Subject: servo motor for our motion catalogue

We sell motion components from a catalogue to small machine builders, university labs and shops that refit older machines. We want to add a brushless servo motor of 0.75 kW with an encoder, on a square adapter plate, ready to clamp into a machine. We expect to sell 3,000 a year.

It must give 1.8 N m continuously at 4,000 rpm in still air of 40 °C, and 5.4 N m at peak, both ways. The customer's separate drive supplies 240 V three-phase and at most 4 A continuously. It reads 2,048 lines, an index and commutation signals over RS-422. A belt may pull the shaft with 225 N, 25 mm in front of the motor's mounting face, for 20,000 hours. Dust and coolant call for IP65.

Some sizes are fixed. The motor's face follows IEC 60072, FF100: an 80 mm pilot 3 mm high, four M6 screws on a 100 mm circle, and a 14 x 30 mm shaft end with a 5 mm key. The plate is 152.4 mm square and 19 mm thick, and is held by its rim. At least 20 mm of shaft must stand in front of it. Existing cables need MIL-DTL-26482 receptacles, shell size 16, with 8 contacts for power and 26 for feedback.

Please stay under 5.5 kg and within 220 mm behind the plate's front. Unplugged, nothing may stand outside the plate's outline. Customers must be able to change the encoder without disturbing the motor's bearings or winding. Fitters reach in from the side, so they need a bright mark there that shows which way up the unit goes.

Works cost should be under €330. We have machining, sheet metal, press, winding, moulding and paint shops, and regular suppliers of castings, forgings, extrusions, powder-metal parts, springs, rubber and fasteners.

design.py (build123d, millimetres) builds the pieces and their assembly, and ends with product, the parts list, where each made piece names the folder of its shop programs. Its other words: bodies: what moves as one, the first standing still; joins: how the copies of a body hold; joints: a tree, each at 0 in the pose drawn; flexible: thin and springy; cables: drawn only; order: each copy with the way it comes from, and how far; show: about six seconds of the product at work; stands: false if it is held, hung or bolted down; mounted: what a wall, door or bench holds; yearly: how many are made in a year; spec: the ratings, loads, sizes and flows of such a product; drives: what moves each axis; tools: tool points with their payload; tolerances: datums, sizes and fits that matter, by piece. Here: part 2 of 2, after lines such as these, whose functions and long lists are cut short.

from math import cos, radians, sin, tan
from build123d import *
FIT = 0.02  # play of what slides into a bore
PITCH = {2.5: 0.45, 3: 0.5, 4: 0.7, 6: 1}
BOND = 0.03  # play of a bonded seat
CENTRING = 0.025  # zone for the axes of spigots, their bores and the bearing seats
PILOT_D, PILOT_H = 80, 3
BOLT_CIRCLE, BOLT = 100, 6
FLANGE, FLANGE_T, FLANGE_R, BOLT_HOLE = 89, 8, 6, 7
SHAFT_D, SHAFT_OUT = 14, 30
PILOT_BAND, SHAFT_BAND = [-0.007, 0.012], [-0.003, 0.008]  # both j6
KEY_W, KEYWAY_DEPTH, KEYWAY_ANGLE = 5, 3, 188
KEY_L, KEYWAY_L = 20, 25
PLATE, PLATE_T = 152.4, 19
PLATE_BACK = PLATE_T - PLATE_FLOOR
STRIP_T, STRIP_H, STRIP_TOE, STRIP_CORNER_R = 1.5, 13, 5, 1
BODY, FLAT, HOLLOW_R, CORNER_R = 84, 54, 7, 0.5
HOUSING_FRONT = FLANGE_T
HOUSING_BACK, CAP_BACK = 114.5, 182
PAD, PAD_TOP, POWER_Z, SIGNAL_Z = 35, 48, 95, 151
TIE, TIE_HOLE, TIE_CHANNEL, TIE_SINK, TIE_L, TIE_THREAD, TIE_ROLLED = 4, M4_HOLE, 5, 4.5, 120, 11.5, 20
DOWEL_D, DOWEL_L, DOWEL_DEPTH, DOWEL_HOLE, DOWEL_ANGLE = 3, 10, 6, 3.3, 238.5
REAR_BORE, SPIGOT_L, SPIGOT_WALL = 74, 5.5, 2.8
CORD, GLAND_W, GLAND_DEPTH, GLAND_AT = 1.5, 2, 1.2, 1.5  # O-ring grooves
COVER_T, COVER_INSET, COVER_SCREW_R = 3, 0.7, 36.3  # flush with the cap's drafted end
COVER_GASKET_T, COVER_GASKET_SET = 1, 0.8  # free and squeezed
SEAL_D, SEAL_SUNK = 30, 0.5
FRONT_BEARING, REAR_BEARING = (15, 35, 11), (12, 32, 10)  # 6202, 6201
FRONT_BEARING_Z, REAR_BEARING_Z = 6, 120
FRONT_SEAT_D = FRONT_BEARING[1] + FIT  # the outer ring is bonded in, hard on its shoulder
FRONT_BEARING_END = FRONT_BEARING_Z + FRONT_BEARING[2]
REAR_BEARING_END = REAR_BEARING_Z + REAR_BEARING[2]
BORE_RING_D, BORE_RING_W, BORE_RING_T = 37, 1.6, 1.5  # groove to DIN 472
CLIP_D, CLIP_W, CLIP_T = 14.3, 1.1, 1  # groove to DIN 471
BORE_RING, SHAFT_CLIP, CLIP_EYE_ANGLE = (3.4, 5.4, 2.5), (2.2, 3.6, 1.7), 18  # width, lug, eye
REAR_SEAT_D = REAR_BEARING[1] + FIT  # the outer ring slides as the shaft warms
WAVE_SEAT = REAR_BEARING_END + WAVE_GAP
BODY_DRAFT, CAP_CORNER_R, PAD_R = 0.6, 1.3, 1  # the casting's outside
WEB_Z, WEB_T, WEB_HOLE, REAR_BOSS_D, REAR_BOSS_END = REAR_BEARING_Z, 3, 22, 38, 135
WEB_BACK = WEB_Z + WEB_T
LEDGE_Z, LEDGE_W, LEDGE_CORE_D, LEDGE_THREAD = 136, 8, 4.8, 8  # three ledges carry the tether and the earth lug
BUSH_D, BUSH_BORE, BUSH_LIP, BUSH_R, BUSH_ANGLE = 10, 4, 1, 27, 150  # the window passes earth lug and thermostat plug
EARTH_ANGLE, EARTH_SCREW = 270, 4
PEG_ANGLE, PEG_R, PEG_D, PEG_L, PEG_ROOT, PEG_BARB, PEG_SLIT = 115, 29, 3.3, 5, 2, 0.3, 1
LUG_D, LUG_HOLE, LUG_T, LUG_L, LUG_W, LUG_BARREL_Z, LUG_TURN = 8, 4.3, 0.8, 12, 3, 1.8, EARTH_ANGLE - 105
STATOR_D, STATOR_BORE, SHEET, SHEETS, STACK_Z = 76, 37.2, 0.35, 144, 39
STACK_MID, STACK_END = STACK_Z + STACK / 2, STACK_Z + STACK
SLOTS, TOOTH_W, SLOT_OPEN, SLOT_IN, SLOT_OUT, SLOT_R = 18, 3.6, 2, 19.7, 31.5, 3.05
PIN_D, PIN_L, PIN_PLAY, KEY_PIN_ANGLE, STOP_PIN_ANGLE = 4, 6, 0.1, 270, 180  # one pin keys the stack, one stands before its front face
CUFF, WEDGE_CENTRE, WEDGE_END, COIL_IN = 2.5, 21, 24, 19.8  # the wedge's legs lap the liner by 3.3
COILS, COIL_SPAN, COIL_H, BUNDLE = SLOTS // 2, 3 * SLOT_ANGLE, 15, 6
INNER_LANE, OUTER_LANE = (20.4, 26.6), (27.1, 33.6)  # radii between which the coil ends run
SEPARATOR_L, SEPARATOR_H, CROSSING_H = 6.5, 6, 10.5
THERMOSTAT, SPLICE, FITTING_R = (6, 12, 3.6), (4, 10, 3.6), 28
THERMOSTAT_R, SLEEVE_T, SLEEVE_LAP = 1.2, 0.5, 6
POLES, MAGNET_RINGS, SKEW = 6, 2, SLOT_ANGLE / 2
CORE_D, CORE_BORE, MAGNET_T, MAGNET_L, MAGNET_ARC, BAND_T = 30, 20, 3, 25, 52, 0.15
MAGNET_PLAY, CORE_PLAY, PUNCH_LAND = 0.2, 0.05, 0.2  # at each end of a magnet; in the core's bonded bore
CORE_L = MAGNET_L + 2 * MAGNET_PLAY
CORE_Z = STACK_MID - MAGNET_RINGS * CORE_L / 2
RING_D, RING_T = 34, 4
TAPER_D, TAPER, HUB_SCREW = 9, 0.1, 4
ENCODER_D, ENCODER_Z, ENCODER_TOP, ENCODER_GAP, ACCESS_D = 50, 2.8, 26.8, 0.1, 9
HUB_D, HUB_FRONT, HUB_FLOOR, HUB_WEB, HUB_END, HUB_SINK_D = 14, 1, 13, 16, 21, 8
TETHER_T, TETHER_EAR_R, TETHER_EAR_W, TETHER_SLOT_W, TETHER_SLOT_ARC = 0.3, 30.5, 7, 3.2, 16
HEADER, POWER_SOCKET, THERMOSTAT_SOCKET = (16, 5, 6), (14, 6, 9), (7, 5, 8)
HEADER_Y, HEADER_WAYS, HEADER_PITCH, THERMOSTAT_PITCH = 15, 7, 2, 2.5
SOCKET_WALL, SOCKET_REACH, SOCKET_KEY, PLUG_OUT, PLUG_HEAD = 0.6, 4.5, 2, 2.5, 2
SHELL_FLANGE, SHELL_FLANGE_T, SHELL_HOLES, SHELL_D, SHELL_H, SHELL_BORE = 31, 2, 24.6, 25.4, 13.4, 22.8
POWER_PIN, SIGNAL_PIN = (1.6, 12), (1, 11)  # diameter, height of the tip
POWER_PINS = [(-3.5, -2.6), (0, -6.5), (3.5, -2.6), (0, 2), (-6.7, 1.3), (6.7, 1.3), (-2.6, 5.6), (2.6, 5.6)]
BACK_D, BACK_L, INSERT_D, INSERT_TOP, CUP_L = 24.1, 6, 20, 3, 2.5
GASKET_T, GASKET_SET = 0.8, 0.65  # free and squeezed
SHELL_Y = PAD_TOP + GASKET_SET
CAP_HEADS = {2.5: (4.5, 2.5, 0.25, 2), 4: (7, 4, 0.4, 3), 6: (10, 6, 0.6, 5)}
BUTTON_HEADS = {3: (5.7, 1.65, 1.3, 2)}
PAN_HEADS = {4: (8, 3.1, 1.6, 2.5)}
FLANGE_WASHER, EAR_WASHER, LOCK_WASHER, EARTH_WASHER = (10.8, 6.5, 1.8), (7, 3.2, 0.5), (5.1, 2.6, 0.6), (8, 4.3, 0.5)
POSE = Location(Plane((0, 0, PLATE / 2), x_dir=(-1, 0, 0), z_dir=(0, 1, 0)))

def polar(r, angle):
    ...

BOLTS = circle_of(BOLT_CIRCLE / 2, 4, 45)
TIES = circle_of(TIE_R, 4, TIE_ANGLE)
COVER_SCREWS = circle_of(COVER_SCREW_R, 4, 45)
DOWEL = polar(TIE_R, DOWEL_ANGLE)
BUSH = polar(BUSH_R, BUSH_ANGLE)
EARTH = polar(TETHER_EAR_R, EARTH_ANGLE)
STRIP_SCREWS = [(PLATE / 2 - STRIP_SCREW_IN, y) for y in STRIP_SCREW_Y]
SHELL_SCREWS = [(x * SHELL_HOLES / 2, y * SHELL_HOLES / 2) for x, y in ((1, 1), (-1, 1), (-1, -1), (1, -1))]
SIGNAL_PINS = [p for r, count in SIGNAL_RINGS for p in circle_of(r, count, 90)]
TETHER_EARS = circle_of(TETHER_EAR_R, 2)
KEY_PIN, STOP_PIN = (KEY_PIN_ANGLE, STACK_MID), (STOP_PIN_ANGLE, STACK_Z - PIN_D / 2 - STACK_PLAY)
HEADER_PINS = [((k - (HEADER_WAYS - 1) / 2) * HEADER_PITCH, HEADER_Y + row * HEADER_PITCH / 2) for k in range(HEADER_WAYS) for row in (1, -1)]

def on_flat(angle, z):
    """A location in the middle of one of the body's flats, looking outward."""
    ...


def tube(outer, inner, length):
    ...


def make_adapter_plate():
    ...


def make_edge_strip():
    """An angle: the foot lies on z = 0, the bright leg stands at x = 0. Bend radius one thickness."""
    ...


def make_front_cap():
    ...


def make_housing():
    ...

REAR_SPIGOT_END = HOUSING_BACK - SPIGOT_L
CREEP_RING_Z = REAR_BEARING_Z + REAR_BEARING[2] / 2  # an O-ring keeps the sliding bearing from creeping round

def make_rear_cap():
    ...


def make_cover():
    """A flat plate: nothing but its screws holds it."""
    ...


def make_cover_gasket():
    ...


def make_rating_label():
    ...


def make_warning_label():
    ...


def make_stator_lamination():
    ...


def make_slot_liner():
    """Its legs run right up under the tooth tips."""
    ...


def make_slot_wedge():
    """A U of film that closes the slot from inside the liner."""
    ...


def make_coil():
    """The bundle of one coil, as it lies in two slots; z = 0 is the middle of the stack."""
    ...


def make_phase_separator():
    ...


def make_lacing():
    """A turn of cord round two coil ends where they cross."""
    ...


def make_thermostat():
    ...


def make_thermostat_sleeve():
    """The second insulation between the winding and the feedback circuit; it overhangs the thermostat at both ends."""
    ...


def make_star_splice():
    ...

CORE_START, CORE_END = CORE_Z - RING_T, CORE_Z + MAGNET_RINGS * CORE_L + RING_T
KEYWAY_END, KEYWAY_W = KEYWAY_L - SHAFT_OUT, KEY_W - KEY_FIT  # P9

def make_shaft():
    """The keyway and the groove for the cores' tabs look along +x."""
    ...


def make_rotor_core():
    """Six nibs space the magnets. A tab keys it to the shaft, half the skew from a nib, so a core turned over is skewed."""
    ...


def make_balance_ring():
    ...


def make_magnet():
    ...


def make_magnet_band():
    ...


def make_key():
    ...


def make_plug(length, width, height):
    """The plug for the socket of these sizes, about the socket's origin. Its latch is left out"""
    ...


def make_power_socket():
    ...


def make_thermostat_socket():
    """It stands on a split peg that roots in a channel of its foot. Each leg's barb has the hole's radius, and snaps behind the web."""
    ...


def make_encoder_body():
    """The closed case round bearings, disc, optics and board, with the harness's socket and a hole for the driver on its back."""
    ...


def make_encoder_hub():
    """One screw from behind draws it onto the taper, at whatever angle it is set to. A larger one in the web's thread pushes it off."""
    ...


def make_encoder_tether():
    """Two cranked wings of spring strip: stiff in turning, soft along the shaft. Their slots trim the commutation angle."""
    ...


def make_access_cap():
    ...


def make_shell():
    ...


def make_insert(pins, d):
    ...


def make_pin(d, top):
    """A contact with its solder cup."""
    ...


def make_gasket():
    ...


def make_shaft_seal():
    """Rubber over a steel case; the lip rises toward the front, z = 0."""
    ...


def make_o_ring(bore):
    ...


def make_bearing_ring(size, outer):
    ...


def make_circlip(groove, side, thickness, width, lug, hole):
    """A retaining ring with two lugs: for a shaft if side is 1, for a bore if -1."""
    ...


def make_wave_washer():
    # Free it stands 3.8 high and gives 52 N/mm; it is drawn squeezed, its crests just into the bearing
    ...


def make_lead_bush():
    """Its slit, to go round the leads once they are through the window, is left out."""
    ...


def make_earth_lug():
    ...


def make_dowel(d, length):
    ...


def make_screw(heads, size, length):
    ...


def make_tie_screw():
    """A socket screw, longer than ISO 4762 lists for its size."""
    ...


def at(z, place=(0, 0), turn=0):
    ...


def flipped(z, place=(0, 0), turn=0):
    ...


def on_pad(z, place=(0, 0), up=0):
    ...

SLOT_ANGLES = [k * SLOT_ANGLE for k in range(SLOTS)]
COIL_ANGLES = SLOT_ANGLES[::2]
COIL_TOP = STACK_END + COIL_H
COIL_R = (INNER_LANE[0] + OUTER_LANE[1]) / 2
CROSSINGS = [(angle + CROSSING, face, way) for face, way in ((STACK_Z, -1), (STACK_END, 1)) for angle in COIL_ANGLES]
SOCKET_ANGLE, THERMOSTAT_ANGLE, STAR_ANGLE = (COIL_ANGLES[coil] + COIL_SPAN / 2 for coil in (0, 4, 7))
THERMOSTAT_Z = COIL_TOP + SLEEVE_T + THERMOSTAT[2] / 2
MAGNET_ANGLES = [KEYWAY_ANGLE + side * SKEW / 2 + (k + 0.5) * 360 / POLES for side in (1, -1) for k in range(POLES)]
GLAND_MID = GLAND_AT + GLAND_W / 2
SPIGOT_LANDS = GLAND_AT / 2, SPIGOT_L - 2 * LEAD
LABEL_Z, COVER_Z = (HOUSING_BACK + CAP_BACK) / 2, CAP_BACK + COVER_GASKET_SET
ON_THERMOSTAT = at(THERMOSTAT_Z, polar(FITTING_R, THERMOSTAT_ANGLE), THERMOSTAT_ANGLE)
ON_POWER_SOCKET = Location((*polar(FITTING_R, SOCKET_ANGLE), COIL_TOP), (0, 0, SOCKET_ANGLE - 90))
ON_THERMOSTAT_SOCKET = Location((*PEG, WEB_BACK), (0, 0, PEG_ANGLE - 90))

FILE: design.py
if __name__ == "__main__":
    stator_lamination, rotor_core = make_stator_lamination(), make_rotor_core()
    liner, wedge, coil, separator, lacing = make_slot_liner(), make_slot_wedge(), make_coil(), make_phase_separator(), make_lacing()
    magnet, balance_ring, shell, gasket = make_magnet(), make_balance_ring(), make_shell(), make_gasket()
    power_pin, signal_pin = make_pin(*POWER_PIN), make_pin(*SIGNAL_PIN)
    dowel, stator_pin = make_dowel(DOWEL_D, DOWEL_L), make_dowel(PIN_D, PIN_L)
    flange_screw, flange_washer, tie_screw = make_screw(CAP_HEADS, BOLT, 16), tube(*FLANGE_WASHER), make_tie_screw()
    shell_screw, lock_washer = make_screw(CAP_HEADS, 2.5, 8), tube(*LOCK_WASHER)
    short_screw, cover_screw, ear_washer = make_screw(BUTTON_HEADS, 3, 6), make_screw(BUTTON_HEADS, 3, 10), tube(*EAR_WASHER)
    warning_label = make_warning_label()
    assembly = Compound(children=[
        at(0) * make_adapter_plate(),  # Adapter plate-1
        at(PLATE_BACK, (PLATE / 2, 0)) * make_edge_strip(),  # Edge strip-1
        *[at(PLATE_BACK + STRIP_T, p) * short_screw for p in STRIP_SCREWS],  # Strip screw
        *[at(FLANGE_T, p) * flange_washer for p in BOLTS],  # Flange washer
        *[at(FLANGE_T + FLANGE_WASHER[2], p) * flange_screw for p in BOLTS],  # Flange screw
        at(0) * make_front_cap(),  # Front cap-1
        at(0) * make_housing(),  # Housing-1
        at(0) * make_rear_cap(),  # Rear cap-1
        at(COVER_Z) * make_cover(),  # Cover-1
        at((CAP_BACK + COVER_Z - COVER_GASKET_T) / 2) * make_cover_gasket(),  # Cover gasket-1
        *[flipped(TIE_SINK, p) * tie_screw for p in TIES],  # Tie screw
        *[at(COVER_Z + COVER_T, p) * cover_screw for p in COVER_SCREWS],  # Cover screw
        *[at(z, DOWEL) * dowel for z in (HOUSING_BACK + DOWEL_DEPTH - DOWEL_L, HOUSING_FRONT - DOWEL_DEPTH)],  # Dowel
        *[POSE * on_flat(*pin) * Pos(0, 0, -PIN_L) * stator_pin for pin in (KEY_PIN, STOP_PIN)],  # Stator pin
        at(HOUSING_FRONT + GLAND_MID) * make_o_ring(STATOR_D - 2 * CORD),  # Front O-ring-1
        at(HOUSING_BACK - GLAND_MID) * make_o_ring(REAR_BORE - 2 * CORD),  # Rear O-ring-1
        at(CREEP_RING_Z) * make_o_ring(REAR_BEARING[1] - 0.5),  # Creep ring-1
        at(SEAL_SUNK - PILOT_H) * make_shaft_seal(),  # Shaft seal-1
        at(LABEL_Z, (tan(radians(BODY_DRAFT)) * (LABEL_Z - HOUSING_BACK) - BODY / 2, 0)) * Rot(0, BODY_DRAFT - 90, 0) * make_rating_label(),  # Rating label-1
        *[POSE * on_flat(a, STACK_MID) * Rot(0, 0, a) * warning_label for a in (0, 180)],  # Warning label
        *[at(STACK_Z + k * SHEET) * stator_lamination for k in range(SHEETS)],  # Stator lamination
        *[at(STACK_Z - CUFF, turn=a) * liner for a in SLOT_ANGLES],  # Slot liner
        *[at(STACK_Z - CUFF, turn=a) * wedge for a in SLOT_ANGLES],  # Slot wedge
        *[at(STACK_MID, turn=a) * coil for a in COIL_ANGLES],  # Coil
        *[at(face + way * CROSSING_H, polar(INNER_LANE[1] + BOND, a), a) * Rot(0, 90, 0) * separator for a, face, way in CROSSINGS],  # Phase separator
        *[at(face + way * CROSSING_H, polar(COIL_R, a), a) * Rot(90, 0, 0) * lacing for a, face, way in CROSSINGS],  # Lacing
        ON_THERMOSTAT * make_thermostat(),  # Thermostat-1
        ON_THERMOSTAT * make_thermostat_sleeve(),  # Thermostat sleeve-1
        at(COIL_TOP, polar(FITTING_R, STAR_ANGLE), STAR_ANGLE) * make_star_splice(),  # Star splice-1
        POSE * ON_POWER_SOCKET * make_power_socket(),  # Power socket-1
        POSE * ON_POWER_SOCKET * make_plug(*POWER_SOCKET),  # Power plug-1
        at(0, turn=KEYWAY_ANGLE) * make_shaft(),  # Shaft-1
        at(KEYWAY_END - KEY_L / 2, polar(SHAFT_D / 2 - KEYWAY_DEPTH, KEYWAY_ANGLE), KEYWAY_ANGLE) * Rot(0, 90, 0) * make_key(),  # Key-1
        *[at(z) * balance_ring for z in (CORE_START, CORE_END - RING_T)],  # Balance ring
        at(CORE_Z, turn=KEYWAY_ANGLE) * rotor_core,  # Rotor core-1
        flipped(CORE_END - RING_T, turn=KEYWAY_ANGLE) * rotor_core,  # Rotor core-2
        *[at(CORE_Z + k // POLES * CORE_L + MAGNET_PLAY, turn=a - MAGNET_ARC / 2) * magnet for k, a in enumerate(MAGNET_ANGLES)],  # Magnet
        at(CORE_Z + MAGNET_PLAY) * make_magnet_band(),  # Magnet band-1
        at(FRONT_BEARING_Z) * make_bearing_ring(FRONT_BEARING, False),  # Front bearing inner-1
        at(FRONT_BEARING_Z) * make_bearing_ring(FRONT_BEARING, True),  # Front bearing outer-1
        at(REAR_BEARING_Z) * make_bearing_ring(REAR_BEARING, False),  # Rear bearing inner-1
        at(REAR_BEARING_Z) * make_bearing_ring(REAR_BEARING, True),  # Rear bearing outer-1
        at(FRONT_BEARING_END) * make_circlip(BORE_RING_D, -1, BORE_RING_T, *BORE_RING),  # Bore ring-1
        at(FRONT_BEARING_Z - CLIP_T) * make_circlip(CLIP_D, 1, CLIP_T, *SHAFT_CLIP),  # Shaft circlip-1
        flipped(WAVE_SEAT) * make_wave_washer(),  # Wave washer-1
        at(WEB_Z, BUSH) * make_lead_bush(),  # Lead bush-1
        at(LEDGE_Z, EARTH, LUG_TURN) * make_earth_lug(),  # Earth lug-1
        at(LEDGE_Z + LUG_T, EARTH) * tube(*EARTH_WASHER),  # Earth washer-1
        at(LEDGE_Z + LUG_T + EARTH_WASHER[2], EARTH) * make_screw(PAN_HEADS, EARTH_SCREW, 8),  # Earth screw-1
        POSE * ON_THERMOSTAT_SOCKET * make_thermostat_socket(),  # Thermostat socket-1
        POSE * ON_THERMOSTAT_SOCKET * make_plug(*THERMOSTAT_SOCKET),  # Thermostat plug-1
        at(LEDGE_Z) * make_encoder_body(),  # Encoder body-1
        at(LEDGE_Z) * make_encoder_hub(),  # Encoder hub-1
        at(LEDGE_Z) * make_encoder_tether(),  # Encoder tether-1
        *[at(LEDGE_Z + TETHER_T, p) * ear_washer for p in TETHER_EARS],  # Ear washer
        *[at(LEDGE_Z + TETHER_T + EAR_WASHER[2], p) * short_screw for p in TETHER_EARS],  # Ear screw
        at(LEDGE_Z + HUB_WEB) * make_screw(CAP_HEADS, HUB_SCREW, 12),  # Hub screw-1
        at(LEDGE_Z + ENCODER_TOP) * make_access_cap(),  # Access cap-1
        at(LEDGE_Z + ENCODER_TOP, (0, HEADER_Y)) * make_plug(*HEADER),  # Harness plug-1
        *[on_pad(z, up=-GASKET_T / 2 - GASKET_SET / 2) * gasket for z in (POWER_Z, SIGNAL_Z)],  # Receptacle gasket
        on_pad(POWER_Z) * shell,  # Power shell-1
        on_pad(POWER_Z) * make_insert(POWER_PINS, POWER_PIN[0]),  # Power insert-1
        *[on_pad(POWER_Z, p) * power_pin for p in POWER_PINS],  # Power pin
        on_pad(SIGNAL_Z) * shell,  # Signal shell-1
        on_pad(SIGNAL_Z) * make_insert(SIGNAL_PINS, SIGNAL_PIN[0]),  # Signal insert-1
        *[on_pad(SIGNAL_Z, p) * signal_pin for p in SIGNAL_PINS],  # Signal pin
        *[on_pad(z, p, SHELL_FLANGE_T) * lock_washer for z in (POWER_Z, SIGNAL_Z) for p in SHELL_SCREWS],  # Lock washer
        *[on_pad(z, p, SHELL_FLANGE_T + LOCK_WASHER[2]) * shell_screw for z in (POWER_Z, SIGNAL_Z) for p in SHELL_SCREWS],  # Receptacle screw
    ])


# ---------------------------------------------------------------- product

def point(x, y, z):
    return list((POSE * Pos(x, y, z)).position)


def way(x, y, z):
    return list(Vector(*point(x, y, z)) - POSE.position)


def copies(name, count, first=1):
    return [f"{name}-{k}" for k in range(first, first + count)]


FRONT, BACK, TOP = way(0, 0, -1), way(0, 0, 1), way(0, 1, 0)


def put(what, side=None, travel=30):
    what = [what] if isinstance(what, str) else what
    return {"put": what, "from": side, "travel": travel} if side else {"put": what}


def in_place(what, how):
    return [{"put": [copy], "in_place": how} for copy in what]


def made(folder, material, finish):
    return {"folder": folder, "material": material, "finish": finish}


def bought(name, material, finish, grams=None, **more):
    return {"bought": name, "material": material, "finish": finish, **({"grams": grams} if grams else {}), **more}


def centring(size, d, *stations):
    """The lands of a diameter that centres the rotor in the stator."""
    return [{"at": [d / 2, 0, z], "size": size, "position": CENTRING} for z in stations]


def wire(d, colour, *stations):
    """A lead through stations (place, heading) of the motor's frame."""
    return {"d": d, "finish": colour, "through": [["frame", point(*place), way(*Vector(heading).normalized())] for place, heading in stations]}


def round_axis(r, angle, z, sense=1):
    """A station on a circle about the shaft."""
    return (*polar(r, angle), z), (*polar(sense, angle + 90), 0)


def on_coil(coil, angle, r, heading, sunk=0.4):
    """A station on the crest of a rear coil end."""
    return (*polar(r, COIL_ANGLES[coil] + angle), COIL_TOP - sunk), heading


def off_coil(coil, angle, r, sense):
    """A station at which a lead rises gently from a rear coil end, going round the shaft."""
    return on_coil(coil, angle, r, (*polar(sense, COIL_ANGLES[coil] + angle + 90), 0.8))


def cup(z, pin):
    return -pin[0], SHELL_Y - BACK_L - CUP_L, z + pin[1]


# Wiring
INWARD, OUTWARD, REARWARD, FORWARD, LEFT, RIGHT = (0, -1, 0), (0, 1, 0), (0, 0, 1), (0, 0, -1), (-1, 0, 0), (1, 0, 0)
LEAD_D, LEAD_BEND, JUMPER_D, SIGNAL_D, SENSOR_D = 1.5, 5, 0.8, 0.9, 1.2
JUMPER_Z = COIL_TOP + 2.3


def on_socket(socket, along, height, heading, across=0):
    """A station given in a socket's own coordinates."""
    return tuple((socket * Pos(along, across, height)).position), tuple((socket * Pos(*heading)).position - socket.position)


def from_power_pin(pin, side):
    """Down from the solder cup, back over the coil ends and in under the rear cap's spigot, leaning to one side."""
    x, y, z = cup(POWER_Z, pin)
    return [((x, y, z), INWARD), ((x, y - LEAD_BEND, z + LEAD_BEND), REARWARD), ((x, y - LEAD_BEND, COIL_TOP - 1), REARWARD), ((x + 2 * side, 30.7, REAR_SPIGOT_END + 2), (side, -0.7, 1.2))]


def phase_lead(colour, pin, lane):
    """From a power pin, round behind the coil ends, into the end of the power plug's head."""
    across, height = lane * (LEAD_D + 0.3), POWER_SOCKET[2] + PLUG_OUT - PLUG_HEAD / 2
    run = round_axis(FITTING_R + across, SOCKET_ANGLE + 32 - 4 * lane, COIL_TOP + height, -1)
    return wire(LEAD_D, colour, *from_power_pin(pin, 1), run, on_socket(ON_POWER_SOCKET, -POWER_SOCKET[0] / 2, height, RIGHT, across))


def phase_end(colour, end, across, *run):
    """The sleeved start of a phase, from its coil into the foot of the power socket."""
    return wire(LEAD_D, colour, *run, on_socket(ON_POWER_SOCKET, end * POWER_SOCKET[0] / 2, 1.8, (-end, 0, 0), across))


def jumper(coil):
    """From one coil to the next of the same phase."""
    r, start, end = 20.2 + 0.9 * (coil % 3), COIL_ANGLES[coil], COIL_ANGLES[coil + 3]
    run = [round_axis(r, angle, JUMPER_Z) for angle in (start + 36, start + 66, start + 96, end)]
    return wire(JUMPER_D, "copper", on_coil(coil, 23, 23.6, REARWARD), *run, on_coil(coil + 3, 13, 23, FORWARD, 1.2))


def beside(angle, along, across, z, sense):
    """A station at one end of a part that lies on the coil ends."""
    return tuple((Rot(0, 0, angle) * Pos(FITTING_R + across, along, z)).position), (*polar(sense, angle + 90), 0)


def through_window(across, along, *heights):
    """Stations in the bore of the lead bush."""
    return [(tuple((Rot(0, 0, BUSH_ANGLE) * Pos(BUSH_R + across, along, z)).position), REARWARD) for z in heights]


def thermostat_lead(side):
    """Out of the sleeve, through the window and over to the thermostat plug."""
    top, half = THERMOSTAT_SOCKET[2] + PLUG_OUT, THERMOSTAT[1] / 2
    return wire(SENSOR_D, "white plastic", *(beside(THERMOSTAT_ANGLE, -along, 1.5 * side, THERMOSTAT_Z, -1) for along in (half, half + SLEEVE_LAP)),
                *through_window(-0.4, -0.7 * side, WEB_Z - 3, WEB_BACK + top + 3),
                round_axis(BUSH_R + 1.5, (BUSH_ANGLE + PEG_ANGLE) / 2, WEB_BACK + top + 10 - side, -1),
                on_socket(ON_THERMOSTAT_SOCKET, -side * THERMOSTAT_PITCH / 2, top, FORWARD))


def thermostat_tail(side, pin):
    """From the foot of the thermostat socket up to a signal pin."""
    x, y, z = cup(SIGNAL_Z, pin)
    return wire(SENSOR_D, "white plastic", on_socket(ON_THERMOSTAT_SOCKET, THERMOSTAT_SOCKET[0] / 2, 2, RIGHT, side * THERMOSTAT_PITCH / 2),
                ((x, PEG_R + 1 + side, LEDGE_Z), REARWARD), ((x, y - 3, z), OUTWARD), ((x, y, z), OUTWARD))


def harness_wire(colour, way_in, pin):
    """From the plug on the encoder's back, in a loop under the cover, to a signal pin."""
    x, y = way_in
    bend, top, end = 7.5 + 0.8 * (HEADER_Y - y), LEDGE_Z + ENCODER_TOP + HEADER[2] + PLUG_OUT, cup(SIGNAL_Z, pin)
    return wire(SIGNAL_D, colour, ((x, y, top), REARWARD), ((x, y + bend, top + bend), OUTWARD), ((x, y + 2 * bend, top), FORWARD),
                ((x, y + 2 * bend, end[2] + 7), FORWARD), (end, OUTWARD))


BY_DEPTH = sorted(SIGNAL_PINS, key=lambda p: -p[1])
HARNESS_PINS = sorted(BY_DEPTH[:len(HEADER_PINS)], key=lambda p: -p[0])
THERMOSTAT_PINS = sorted(BY_DEPTH[-2:], key=lambda p: -p[0])
# Green and yellow are kept for the earth.
PHASE_COLOURS = ["brown plastic", "black plastic", "blue plastic"]
HARNESS_COLOURS = [f"{colour} plastic" for pair in ("red black", "blue white", "#7a3fa0 white", "#e58aa8 white", "brown white", "grey white", "orange white") for colour in pair.split()]
LUG_END = (Location((*EARTH, LEDGE_Z + LUG_BARREL_Z), (0, 0, LUG_TURN)) * Pos(LUG_L, 0, 0)).position
CABLES = [
    *[phase_lead(colour, POWER_PINS[pin], lane) for colour, pin, lane in zip(PHASE_COLOURS, (3, 0, 4), (-1, 0, 1))],
    phase_end(PHASE_COLOURS[0], 1, -1.5, on_coil(0, 3, 26, REARWARD, 3)),
    phase_end(PHASE_COLOURS[1], -1, -1.2, off_coil(1, 30, 27, -1), round_axis(27, SOCKET_ANGLE + 26, JUMPER_Z - 0.5, -1)),
    phase_end(PHASE_COLOURS[2], -1, 1.2, off_coil(2, 33, 28.3, -1), *(round_axis(29.2, angle, JUMPER_Z - 0.5, -1) for angle in (98, 62))),
    wire(LEAD_D, "#8db32a plastic", *from_power_pin(POWER_PINS[2], -1), round_axis(28.5, 128, WEB_Z - 6), *through_window(1, 0, WEB_Z, LEDGE_Z),
         round_axis(34.5, 180, LEDGE_Z + 10), round_axis(28.6, 220, LEDGE_Z + 6), (tuple(LUG_END), (*polar(-1, LUG_TURN), 0))),
    *[jumper(coil) for coil in range(COILS - 3)],
    wire(JUMPER_D, "copper", on_coil(6, 34, 28.6, REARWARD), round_axis(29, STAR_ANGLE - 28, JUMPER_Z), beside(STAR_ANGLE, -5, 0.7, JUMPER_Z, 1)),
    wire(JUMPER_D, "copper", on_coil(7, 8, 24.5, REARWARD, 2.5), beside(STAR_ANGLE, -5, -0.7, COIL_TOP + 1.5, 1)),
    wire(JUMPER_D, "copper", on_coil(8, 27, 25.5, REARWARD), round_axis(27, STAR_ANGLE + 28, JUMPER_Z, -1), beside(STAR_ANGLE, 5, 0, JUMPER_Z, -1)),
    *[thermostat_lead(side) for side in (1, -1)],
    *[thermostat_tail(side, pin) for side, pin in zip((1, -1), THERMOSTAT_PINS)],
    *[harness_wire(*ends) for ends in zip(HARNESS_COLOURS, HEADER_PINS, HARNESS_PINS)],
]

STATOR_SHEETS, CORES = copies("Stator lamination", SHEETS), copies("Rotor core", MAGNET_RINGS)
POWER_UNIT = ["Power shell-1", "Power insert-1", *copies("Power pin", len(POWER_PINS))]
SIGNAL_UNIT = ["Signal shell-1", "Signal insert-1", *copies("Signal pin", len(SIGNAL_PINS))]
POWER_RECEPTACLE = "receptacle PT02E-16-8P, MIL-DTL-26482, 600 V 13 A"
SIGNAL_RECEPTACLE = "receptacle PT02E-16-26P, MIL-DTL-26482, 7.5 A"
ENCODER = "hollow-shaft optical encoder, size 18, 2048 lines, index and 6-pole commutation, RS-422, 300 kHz, 5 V 0.2 A, 120 C, hub tapped M5 for jacking off"
OLIVE, BLACK, FILM_WHITE = "#47483e paint", "black paint", "#ece6d2 plastic"

product = {
    "name": "Brushless servo motor on an adapter plate",
    "yearly": 3000,
    "pieces": {
        "Adapter plate": made("adapter_plate", "aluminium 6061-T6", BLACK),
        "Edge strip": made("edge_strip", "aluminium 5052-H32", "aluminium"),
        "Front cap": made("front_cap", "aluminium A380", "aluminium"),
        "Housing": made("housing", "aluminium 6063-T6", BLACK),
        "Rear cap": {**made("rear_cap", "aluminium A380", BLACK),
                     "threads": [{"male": False, "d": TIE, "pitch": PITCH[TIE], "from": [*p, HOUSING_BACK], "to": [*p, HOUSING_BACK + TIE_THREAD]} for p in TIES]},
        "Cover": made("cover", "aluminium 5052-H32", BLACK),
        "Cover gasket": made("cover_gasket", "rubber EPDM", "black rubber"),
        "Tie screw": {**made("tie_screw", "bolt steel 23MnB4", "blackened steel"),
                      "threads": [{"male": True, "d": TIE, "pitch": PITCH[TIE], "from": [0, 0, TIE_ROLLED - TIE_L], "to": [0, 0, -TIE_L]}]},
        "Rating label": made("rating_label", "PET", "#c8c8c8 plastic"),
        "Warning label": bought("hot-surface warning label ISO 7010-W017, 30 mm, polyester, 120 C", "PET", "#f2c200 plastic", 0.1),
        # The strip comes annealed, with a weldable insulating coat on both faces (EN 10342 EC-5).
        "Stator lamination": made("stator_lamination", "electrical steel M270-35A", "steel"),
        "Rotor core": made("rotor_core", "sintered steel", "blackened steel"),
        "Slot liner": made("slot_liner", "PPSU", FILM_WHITE),
        "Slot wedge": made("slot_wedge", "PPSU", FILM_WHITE),
        "Phase separator": {**made("phase_separator", "PPSU", FILM_WHITE), "flexible": True},
        "Shaft": made("shaft", "steel C45", "steel"),
        "Balance ring": made("balance_ring", "brass C360", "brass"),
        # The encoder comes closed and calibrated, with its own preloaded bearings and its tether.
        "Encoder body": bought(ENCODER, "aluminium", "black anodised aluminium", 80),
        "Encoder hub": bought(ENCODER, "stainless steel", "stainless steel", 17),
        "Encoder tether": bought(ENCODER, "spring steel", "stainless steel", 2, flexible=True),
        "Access cap": bought("silicone blanking cap 9 mm", "silicone", "#b5482a rubber", 0.3),
        # Only the wire is bought: the maker winds each coil on a former and draws it into its slots
        "Coil": bought("enamelled copper wire 0.75 mm, class H, 54 turns of the motor winding", "copper", "copper", 45),
        # One cord laces each end of the winding; its turns are given as separate loops
        "Lacing": bought("glass lacing cord", "fabric", "white fabric", 0.1),
        "Thermostat": bought("bimetal thermostat 150 C, normally closed, 250 V 2.5 A, insulated case and double-insulated leads", "steel", "white plastic", 1.5),
        "Thermostat sleeve": bought("resin-coated glass sleeving 5 mm, class H, 4 kV", "glass fibre", "#cfc48f plastic", 0.3),
        "Star splice": bought("insulated crimp splice 1.5 mm2", "copper", "white plastic", 1),
        # The finished rotor is magnetised, north and south in turn.
        "Magnet": bought("motor magnet, NdFeB N38SH arc R18 x R15 x 25", "neodymium", "nickel", 8.4),
        "Magnet band": bought("glass fibre banding tape with epoxy", "glass fibre", "#cfc48f plastic", 1.3),
        "Key": bought("parallel key DIN 6885 A 5x5x20", "steel", "steel", 3.7),
        # Both bearings are ordered as 2Z C3: two shields, greased for life with polyurea grease for 150 C.
        "Front bearing inner": {"bought": "BEARING 6202"},
        "Front bearing outer": {"bought": "BEARING 6202"},
        "Rear bearing inner": {"bought": "BEARING 6201"},
        "Rear bearing outer": {"bought": "BEARING 6201"},
        "Bore ring": bought("circlip DIN 472 35x1.5", "spring steel", "blackened steel", 4, flexible=True),
        "Shaft circlip": bought("circlip DIN 471 15x1", "spring steel", "blackened steel", 0.7, flexible=True),
        "Wave washer": bought("wave spring SSB-0126, 0.41 thick, 3.8 free, 89 N at 2 in a 32 bore", "spring steel", "blackened steel", 1, flexible=True),
        "Shaft seal": bought("radial shaft seal 14x30x7 FKM, DIN 3760", "rubber FKM", "#5e2f22 rubber", 8),
        "Front O-ring": {"bought": "ORING 73x1.5"},
        "Rear O-ring": {"bought": "ORING 71x1.5"},
        "Creep ring": {"bought": "ORING 31.5x1.5"},
        "Lead bush": bought("split silicone grommet 10 x 4", "silicone", "#b5482a rubber", 0.5),
        "Earth lug": bought("crimp ring terminal M4, 1.5 mm2", "copper", "tin", 0.8),
        "Power socket": bought("keyed latching socket, 3 ways, 4.2 mm pitch, 600 V 9 A, 170 C", "PPS-GF40", "black plastic", 1.5),
        "Power plug": bought("keyed latching right-angle crimp plug, 3 ways, 4.2 mm pitch, 600 V 9 A, 170 C", "PPS-GF40", "black plastic", 1),
        "Thermostat socket": bought("keyed latching socket with a snap-in peg, unfilled nylon, 2 ways, 3 A, 125 C", "PA66 V0", "white plastic", 0.4),
        "Thermostat plug": bought("keyed latching crimp plug, 2 ways, 3 A, 125 C", "PBT-GF30 V0", "white plastic", 0.2),
        "Harness plug": bought("keyed latching crimp plug 2 x 7, 2 mm pitch, 3 A, 125 C", "PBT-GF30 V0", "white plastic", 0.6),
        "Receptacle gasket": bought("flange gasket for shell size 16, 0.8 mm", "rubber CR", "black rubber", 0.5),
        "Power shell": bought(POWER_RECEPTACLE, "aluminium", OLIVE, 8),
        "Power insert": bought(POWER_RECEPTACLE, "rubber CR", "black rubber", 4),
        "Power pin": bought(POWER_RECEPTACLE, "brass", "gold", 0.4),
        "Signal shell": bought(SIGNAL_RECEPTACLE, "aluminium", OLIVE, 8),
        "Signal insert": bought(SIGNAL_RECEPTACLE, "rubber CR", "black rubber", 4),

        "Signal pin": bought(SIGNAL_RECEPTACLE, "brass", "gold", 0.15),
        "Lock washer": bought("spring lock washer DIN 127 B 2.5", "stainless steel", "stainless steel", 0.07),
        "Receptacle screw": {"bought": "ISO4762 M2.5x8", "finish": "stainless steel"},
        "Flange screw": {"bought": "ISO4762 M6x16", "finish": "zinc steel"},
        "Flange washer": bought("wedge-locking washer pair NL6", "steel", "zinc steel", 0.7),
        # Screws without a lock washer take threadlocker, which is not listed among the joins
        "Cover screw": {"bought": "ISO7380 M3x10"},
        "Strip screw": {"bought": "ISO7380 M3x6"},
        "Ear screw": {"bought": "ISO7380 M3x6"},
        "Ear washer": {"bought": "ISO7089 M3"},
        "Hub screw": {"bought": "ISO4762 M4x12"},
        "Earth washer": bought("serrated lock washer DIN 6798 A 4.3", "spring steel", "zinc steel", 0.1),
        "Earth screw": {"bought": "ISO7045 M4x8"},
        "Dowel": {"bought": "ISO2338 3x10"},
        "Stator pin": {"bought": "ISO2338 4x6"},
    },
    "bodies": {
        "frame": ["Adapter plate-1", "Front cap-1", "Housing-1", "Rear cap-1"],
        "rotor": ["Shaft-1", "Key-1", *copies("Balance ring", 2), *CORES, *copies("Magnet", POLES * MAGNET_RINGS), "Magnet band-1",
                  "Front bearing inner-1", "Rear bearing inner-1", "Shaft circlip-1", "Encoder hub-1", "Hub screw-1"],
    },
    "joins": [
        # The stack is laser welded along its grooves and shrunk into the warm housing, for the heat's sake.
        # At any temperature one pin takes the peak torque, 142 N, and the other keeps the stack on its shoulder. Both are pressed in with sealant.
        *[[pin, "Housing-1", "press"] for pin in copies("Stator pin", 2)],
        *[[a, b, "weld"] for a, b in zip(STATOR_SHEETS, STATOR_SHEETS[1:])],
        *[[sheet, "Housing-1", "press"] for sheet in STATOR_SHEETS],
        # Varnish bonds the whole wound stator into one; each piece is listed with its nearest neighbour only
        *[[liner, STATOR_SHEETS[SHEETS // 2], "glue"] for liner in copies("Slot liner", SLOTS)],
        *[[f"Slot wedge-{k + 1}", f"Slot liner-{k + 1}", "glue"] for k in range(SLOTS)],
        *[[f"Coil-{k + 1}", f"Slot liner-{(2 * k + side) % SLOTS + 1}", "glue"] for k in range(COILS) for side in (0, 3)],
        *[[f"Phase separator-{k + 1}", f"Coil-{k % COILS + 1}", "glue"] for k in range(2 * COILS)],
        *[[f"Lacing-{k + 1}", f"Coil-{k % COILS + 1}", "tie"] for k in range(2 * COILS)],
        ["Thermostat-1", "Thermostat sleeve-1", "glue"], ["Thermostat sleeve-1", "Coil-5", "glue"], ["Star splice-1", "Coil-8", "glue"], ["Power socket-1", "Coil-1", "glue"],
        *[[piece, "Shaft-1", "press"] for piece in (*copies("Balance ring", 2), "Key-1", "Front bearing inner-1", "Rear bearing inner-1")],
        # Retaining compound for 180 C holds the keyed cores on the shaft and the locating bearing in its cap.
        *[[core, "Shaft-1", "glue"] for core in CORES], ["Front bearing outer-1", "Front cap-1", "glue"],
        *[[f"Magnet-{k + 1}", CORES[k // POLES], "glue"] for k in range(POLES * MAGNET_RINGS)],
        *[["Magnet band-1", magnet, "glue"] for magnet in copies("Magnet", POLES * MAGNET_RINGS)],
        ["Shaft seal-1", "Front cap-1", "press"], ["Dowel-1", "Rear cap-1", "press"], ["Dowel-2", "Front cap-1", "press"],
        ["Lead bush-1", "Rear cap-1", "press"], ["Thermostat socket-1", "Rear cap-1", "snap"], ["Access cap-1", "Encoder body-1", "press"],
        # The O-ring grips by its 20% squeeze alone, about 20 N, so the wave spring still slides the bearing
        ["Creep ring-1", "Rear bearing outer-1", "press"],
        # Plugs are held by their contacts and a latch, and pulled by hand
        ["Power plug-1", "Power socket-1", "press"], ["Thermostat plug-1", "Thermostat socket-1", "press"], ["Harness plug-1", "Encoder body-1", "press"],
        ["Rating label-1", "Rear cap-1", "glue"],
        *[[label, "Housing-1", "glue"] for label in copies("Warning label", 2)],
    ],
    "joints": [{"name": "shaft", "type": "hinge", "on": "frame", "moves": "rotor", "at": point(0, 0, 0), "axis": FRONT}],
    # The rating holds in still air of 40 C, with the plate as heat sink.
    # All nine coils drive all twelve magnets; one of each is named
    "drives": [{"joint": "shaft", "by": ["Coil-1", "Magnet-1"], "rated": 1.8, "peak": 5.4, "speed": 24000, "brake": False}],
    # The payload is the rated side load of 225 N on the shaft
    "tools": [{"on": "Shaft-1", "at": point(0, 0, -25), "payload_kg": 23}],
    # Rails, both from the separate drive, which also holds the fuses, the current limit and the stop circuit:
    #   240 V three-phase, 3 A at rated torque, 4 A at most, 9 A peak: power pins 4, 1 and 5, three 0.8 mm2 leads, power plug and socket, coils U, V, W, star splice
    #   protective earth: power pin 3, green and yellow lead, earth lug on its bare ledge; unpainted joint faces and screws earth the rest of the frame
    #   5 V, 0.2 A: signal pins, harness plug, encoder
    # Signals: A, B, Z, U, V, W as six RS-422 pairs through the harness; the thermostat trips the drive through its own plug and two signal pins.
    "cables": CABLES,
    "order": [
        {"group": "sensor", "steps": [put("Thermostat sleeve-1"), put("Thermostat-1", way(*polar(1, THERMOSTAT_ANGLE + 90), 0), 20)]},
        {"group": "stator", "steps": [
            put(STATOR_SHEETS[0]), *[put(sheet, BACK, 5) for sheet in STATOR_SHEETS[1:]],
            put(copies("Slot liner", SLOTS), BACK, 60),
            # One stroke of the inserter draws in coils and wedges together, and the coil ends are formed afterwards; the wedges are listed first
            put(copies("Slot wedge", SLOTS), BACK, 60), *in_place(copies("Coil", COILS), "wound"),
            put(copies("Phase separator", COILS), FRONT, 10), put(copies("Phase separator", COILS, COILS + 1), BACK, 10),
            *in_place(copies("Lacing", 2 * COILS), "tied"),
            put("@sensor", BACK, 10), put(["Star splice-1", "Power socket-1"], BACK, 10)]},
        {"group": "rotor", "steps": [
            put("Shaft-1"), put("Balance ring-1", BACK, 130), *[put(core, BACK, 130) for core in CORES], put("Balance ring-2", BACK, 80),
            *[put(f"Magnet-{k + 1}", way(*polar(1, a), 0), 15) for k, a in enumerate(MAGNET_ANGLES)],
            *in_place(["Magnet band-1"], "wound"),
            put(["Rear bearing inner-1", "Rear bearing outer-1"], BACK, 50)]},
        {"group": "front end", "steps": [
            put("Front cap-1"), put("Dowel-2", BACK, 15), put(["Front bearing inner-1", "Front bearing outer-1"], BACK), put("Bore ring-1", BACK, 15),
            put("@rotor", BACK, 65), put("Shaft circlip-1", FRONT, 40), put("Front O-ring-1", BACK, 140)]},
        {"group": "rear end", "steps": [
            put("Rear cap-1"), put("Dowel-1", FRONT, 15), put("Wave washer-1", FRONT, 30), put("Creep ring-1", FRONT, 25), put("Rear O-ring-1", FRONT, 10)]},
        {"group": "plate", "steps": [put("Adapter plate-1"), put("Edge strip-1", BACK, 10), put(copies("Strip screw", 3), BACK, 20)]},
        put("Housing-1"), put("Stator pin-1", way(*polar(1, KEY_PIN_ANGLE), 0), 10), put("@stator", FRONT, 110), put("Stator pin-2", way(*polar(1, STOP_PIN_ANGLE), 0), 10),
        # Both receptacles come wired from the bench. The power leads go singly down the port, and their contacts click into the plug at the open rear end.
        put("Receptacle gasket-1", TOP, 10), put(POWER_UNIT, TOP, 15), put(copies("Lock washer", 4), TOP, 15), put(copies("Receptacle screw", 4), TOP, 20),
        put("Power plug-1", BACK, 10), put("@front end", FRONT, 150),
        # The earth and thermostat leads stand straight back, beyond the shaft, and the cap's window slides over their lug and plug.
        put("@rear end", BACK, 45), put(copies("Tie screw", 4), FRONT, 130), put("Shaft seal-1", FRONT, 40),
        put("Lead bush-1", BACK, 65), put("Earth lug-1", BACK, 50), put("Earth washer-1", BACK, 50), put("Earth screw-1", BACK, 60),
        put("Receptacle gasket-2", TOP, 10), put(SIGNAL_UNIT, TOP, 15), put(copies("Lock washer", 4, 5), TOP, 15), put(copies("Receptacle screw", 4, 5), TOP, 20),
        put("Thermostat socket-1", BACK, 70), put("Thermostat plug-1", BACK, 60),
        put(["Encoder body-1", "Encoder hub-1", "Encoder tether-1"], BACK, 50), put(copies("Ear washer", 2), BACK, 50), put(copies("Ear screw", 2), BACK, 55),
        # With both receptacles live, direct current holds the rotor while the hub is turned to the edge of track U; only then is its screw tightened.
        put("Harness plug-1", BACK, 20), put("Hub screw-1", BACK, 45), put("Access cap-1", BACK, 25),
        put("Cover gasket-1", BACK, 10), put("Cover-1", BACK, 10), put(copies("Cover screw", 4), BACK, 15),
        put("Warning label-1", way(1, 0, 0), 10), put("Warning label-2", way(-1, 0, 0), 10),
        put("Rating label-1", way(-1, 0, 0), 10), put("Key-1", way(*polar(1, KEYWAY_ANGLE), 0), 10),
        put("@plate", FRONT, 65), put(copies("Flange washer", 4), BACK, 180), put(copies("Flange screw", 4), BACK, 195),
    ],
    "show": [{"move": {"shaft": 180}, "seconds": 1}, {"move": {"shaft": 90}, "seconds": 0.7}, {"move": {"shaft": 1530}, "seconds": 2.5, "steady": True},
             {"move": {"shaft": 720}, "seconds": 1.8}],
    # Each cap's spigot and bearing seat are finished in one chucking, and so are the housing's two bores.
    "tolerances": {
        "Housing": {"features": centring("JS6", STATOR_D, STACK_Z) + centring("JS6", REAR_BORE, REAR_SPIGOT_END)},
        "Front cap": {"features": centring("js6", STATOR_D - FIT, *(HOUSING_FRONT + land for land in SPIGOT_LANDS)) + centring("JS6", FRONT_SEAT_D, FRONT_BEARING_Z + 1)
                      + [{"at": [PILOT_D / 2, 0, -PILOT_H / 2], "size": PILOT_BAND}]},
        "Rear cap": {"features": centring("js6", REAR_BORE - FIT, *(HOUSING_BACK - land for land in SPIGOT_LANDS)) + centring("JS6", REAR_SEAT_D, REAR_BEARING_Z + 1, REAR_BEARING_END)},
        "Shaft": {"features": [{"at": [0, 0, -SHAFT_OUT / 2], "d": SHAFT_D, "size": SHAFT_BAND}]},
    },
    "stands": False,
    "mounted": ["Adapter plate-1"],  # a machine clamps the plate by its rim
    "spec": {"grams": 4800, "volts": 240, "watts": 750, "ip": 65, "mates": [["Front cap-1", "PCD 100"]],
             "loads": [{"on": "Shaft-1", "newtons": 225, "way": way(0, -1, 0), "at": point(0, 0, -25)}, {"joint": "shaft", "newton_metres": 5.4}]},
}
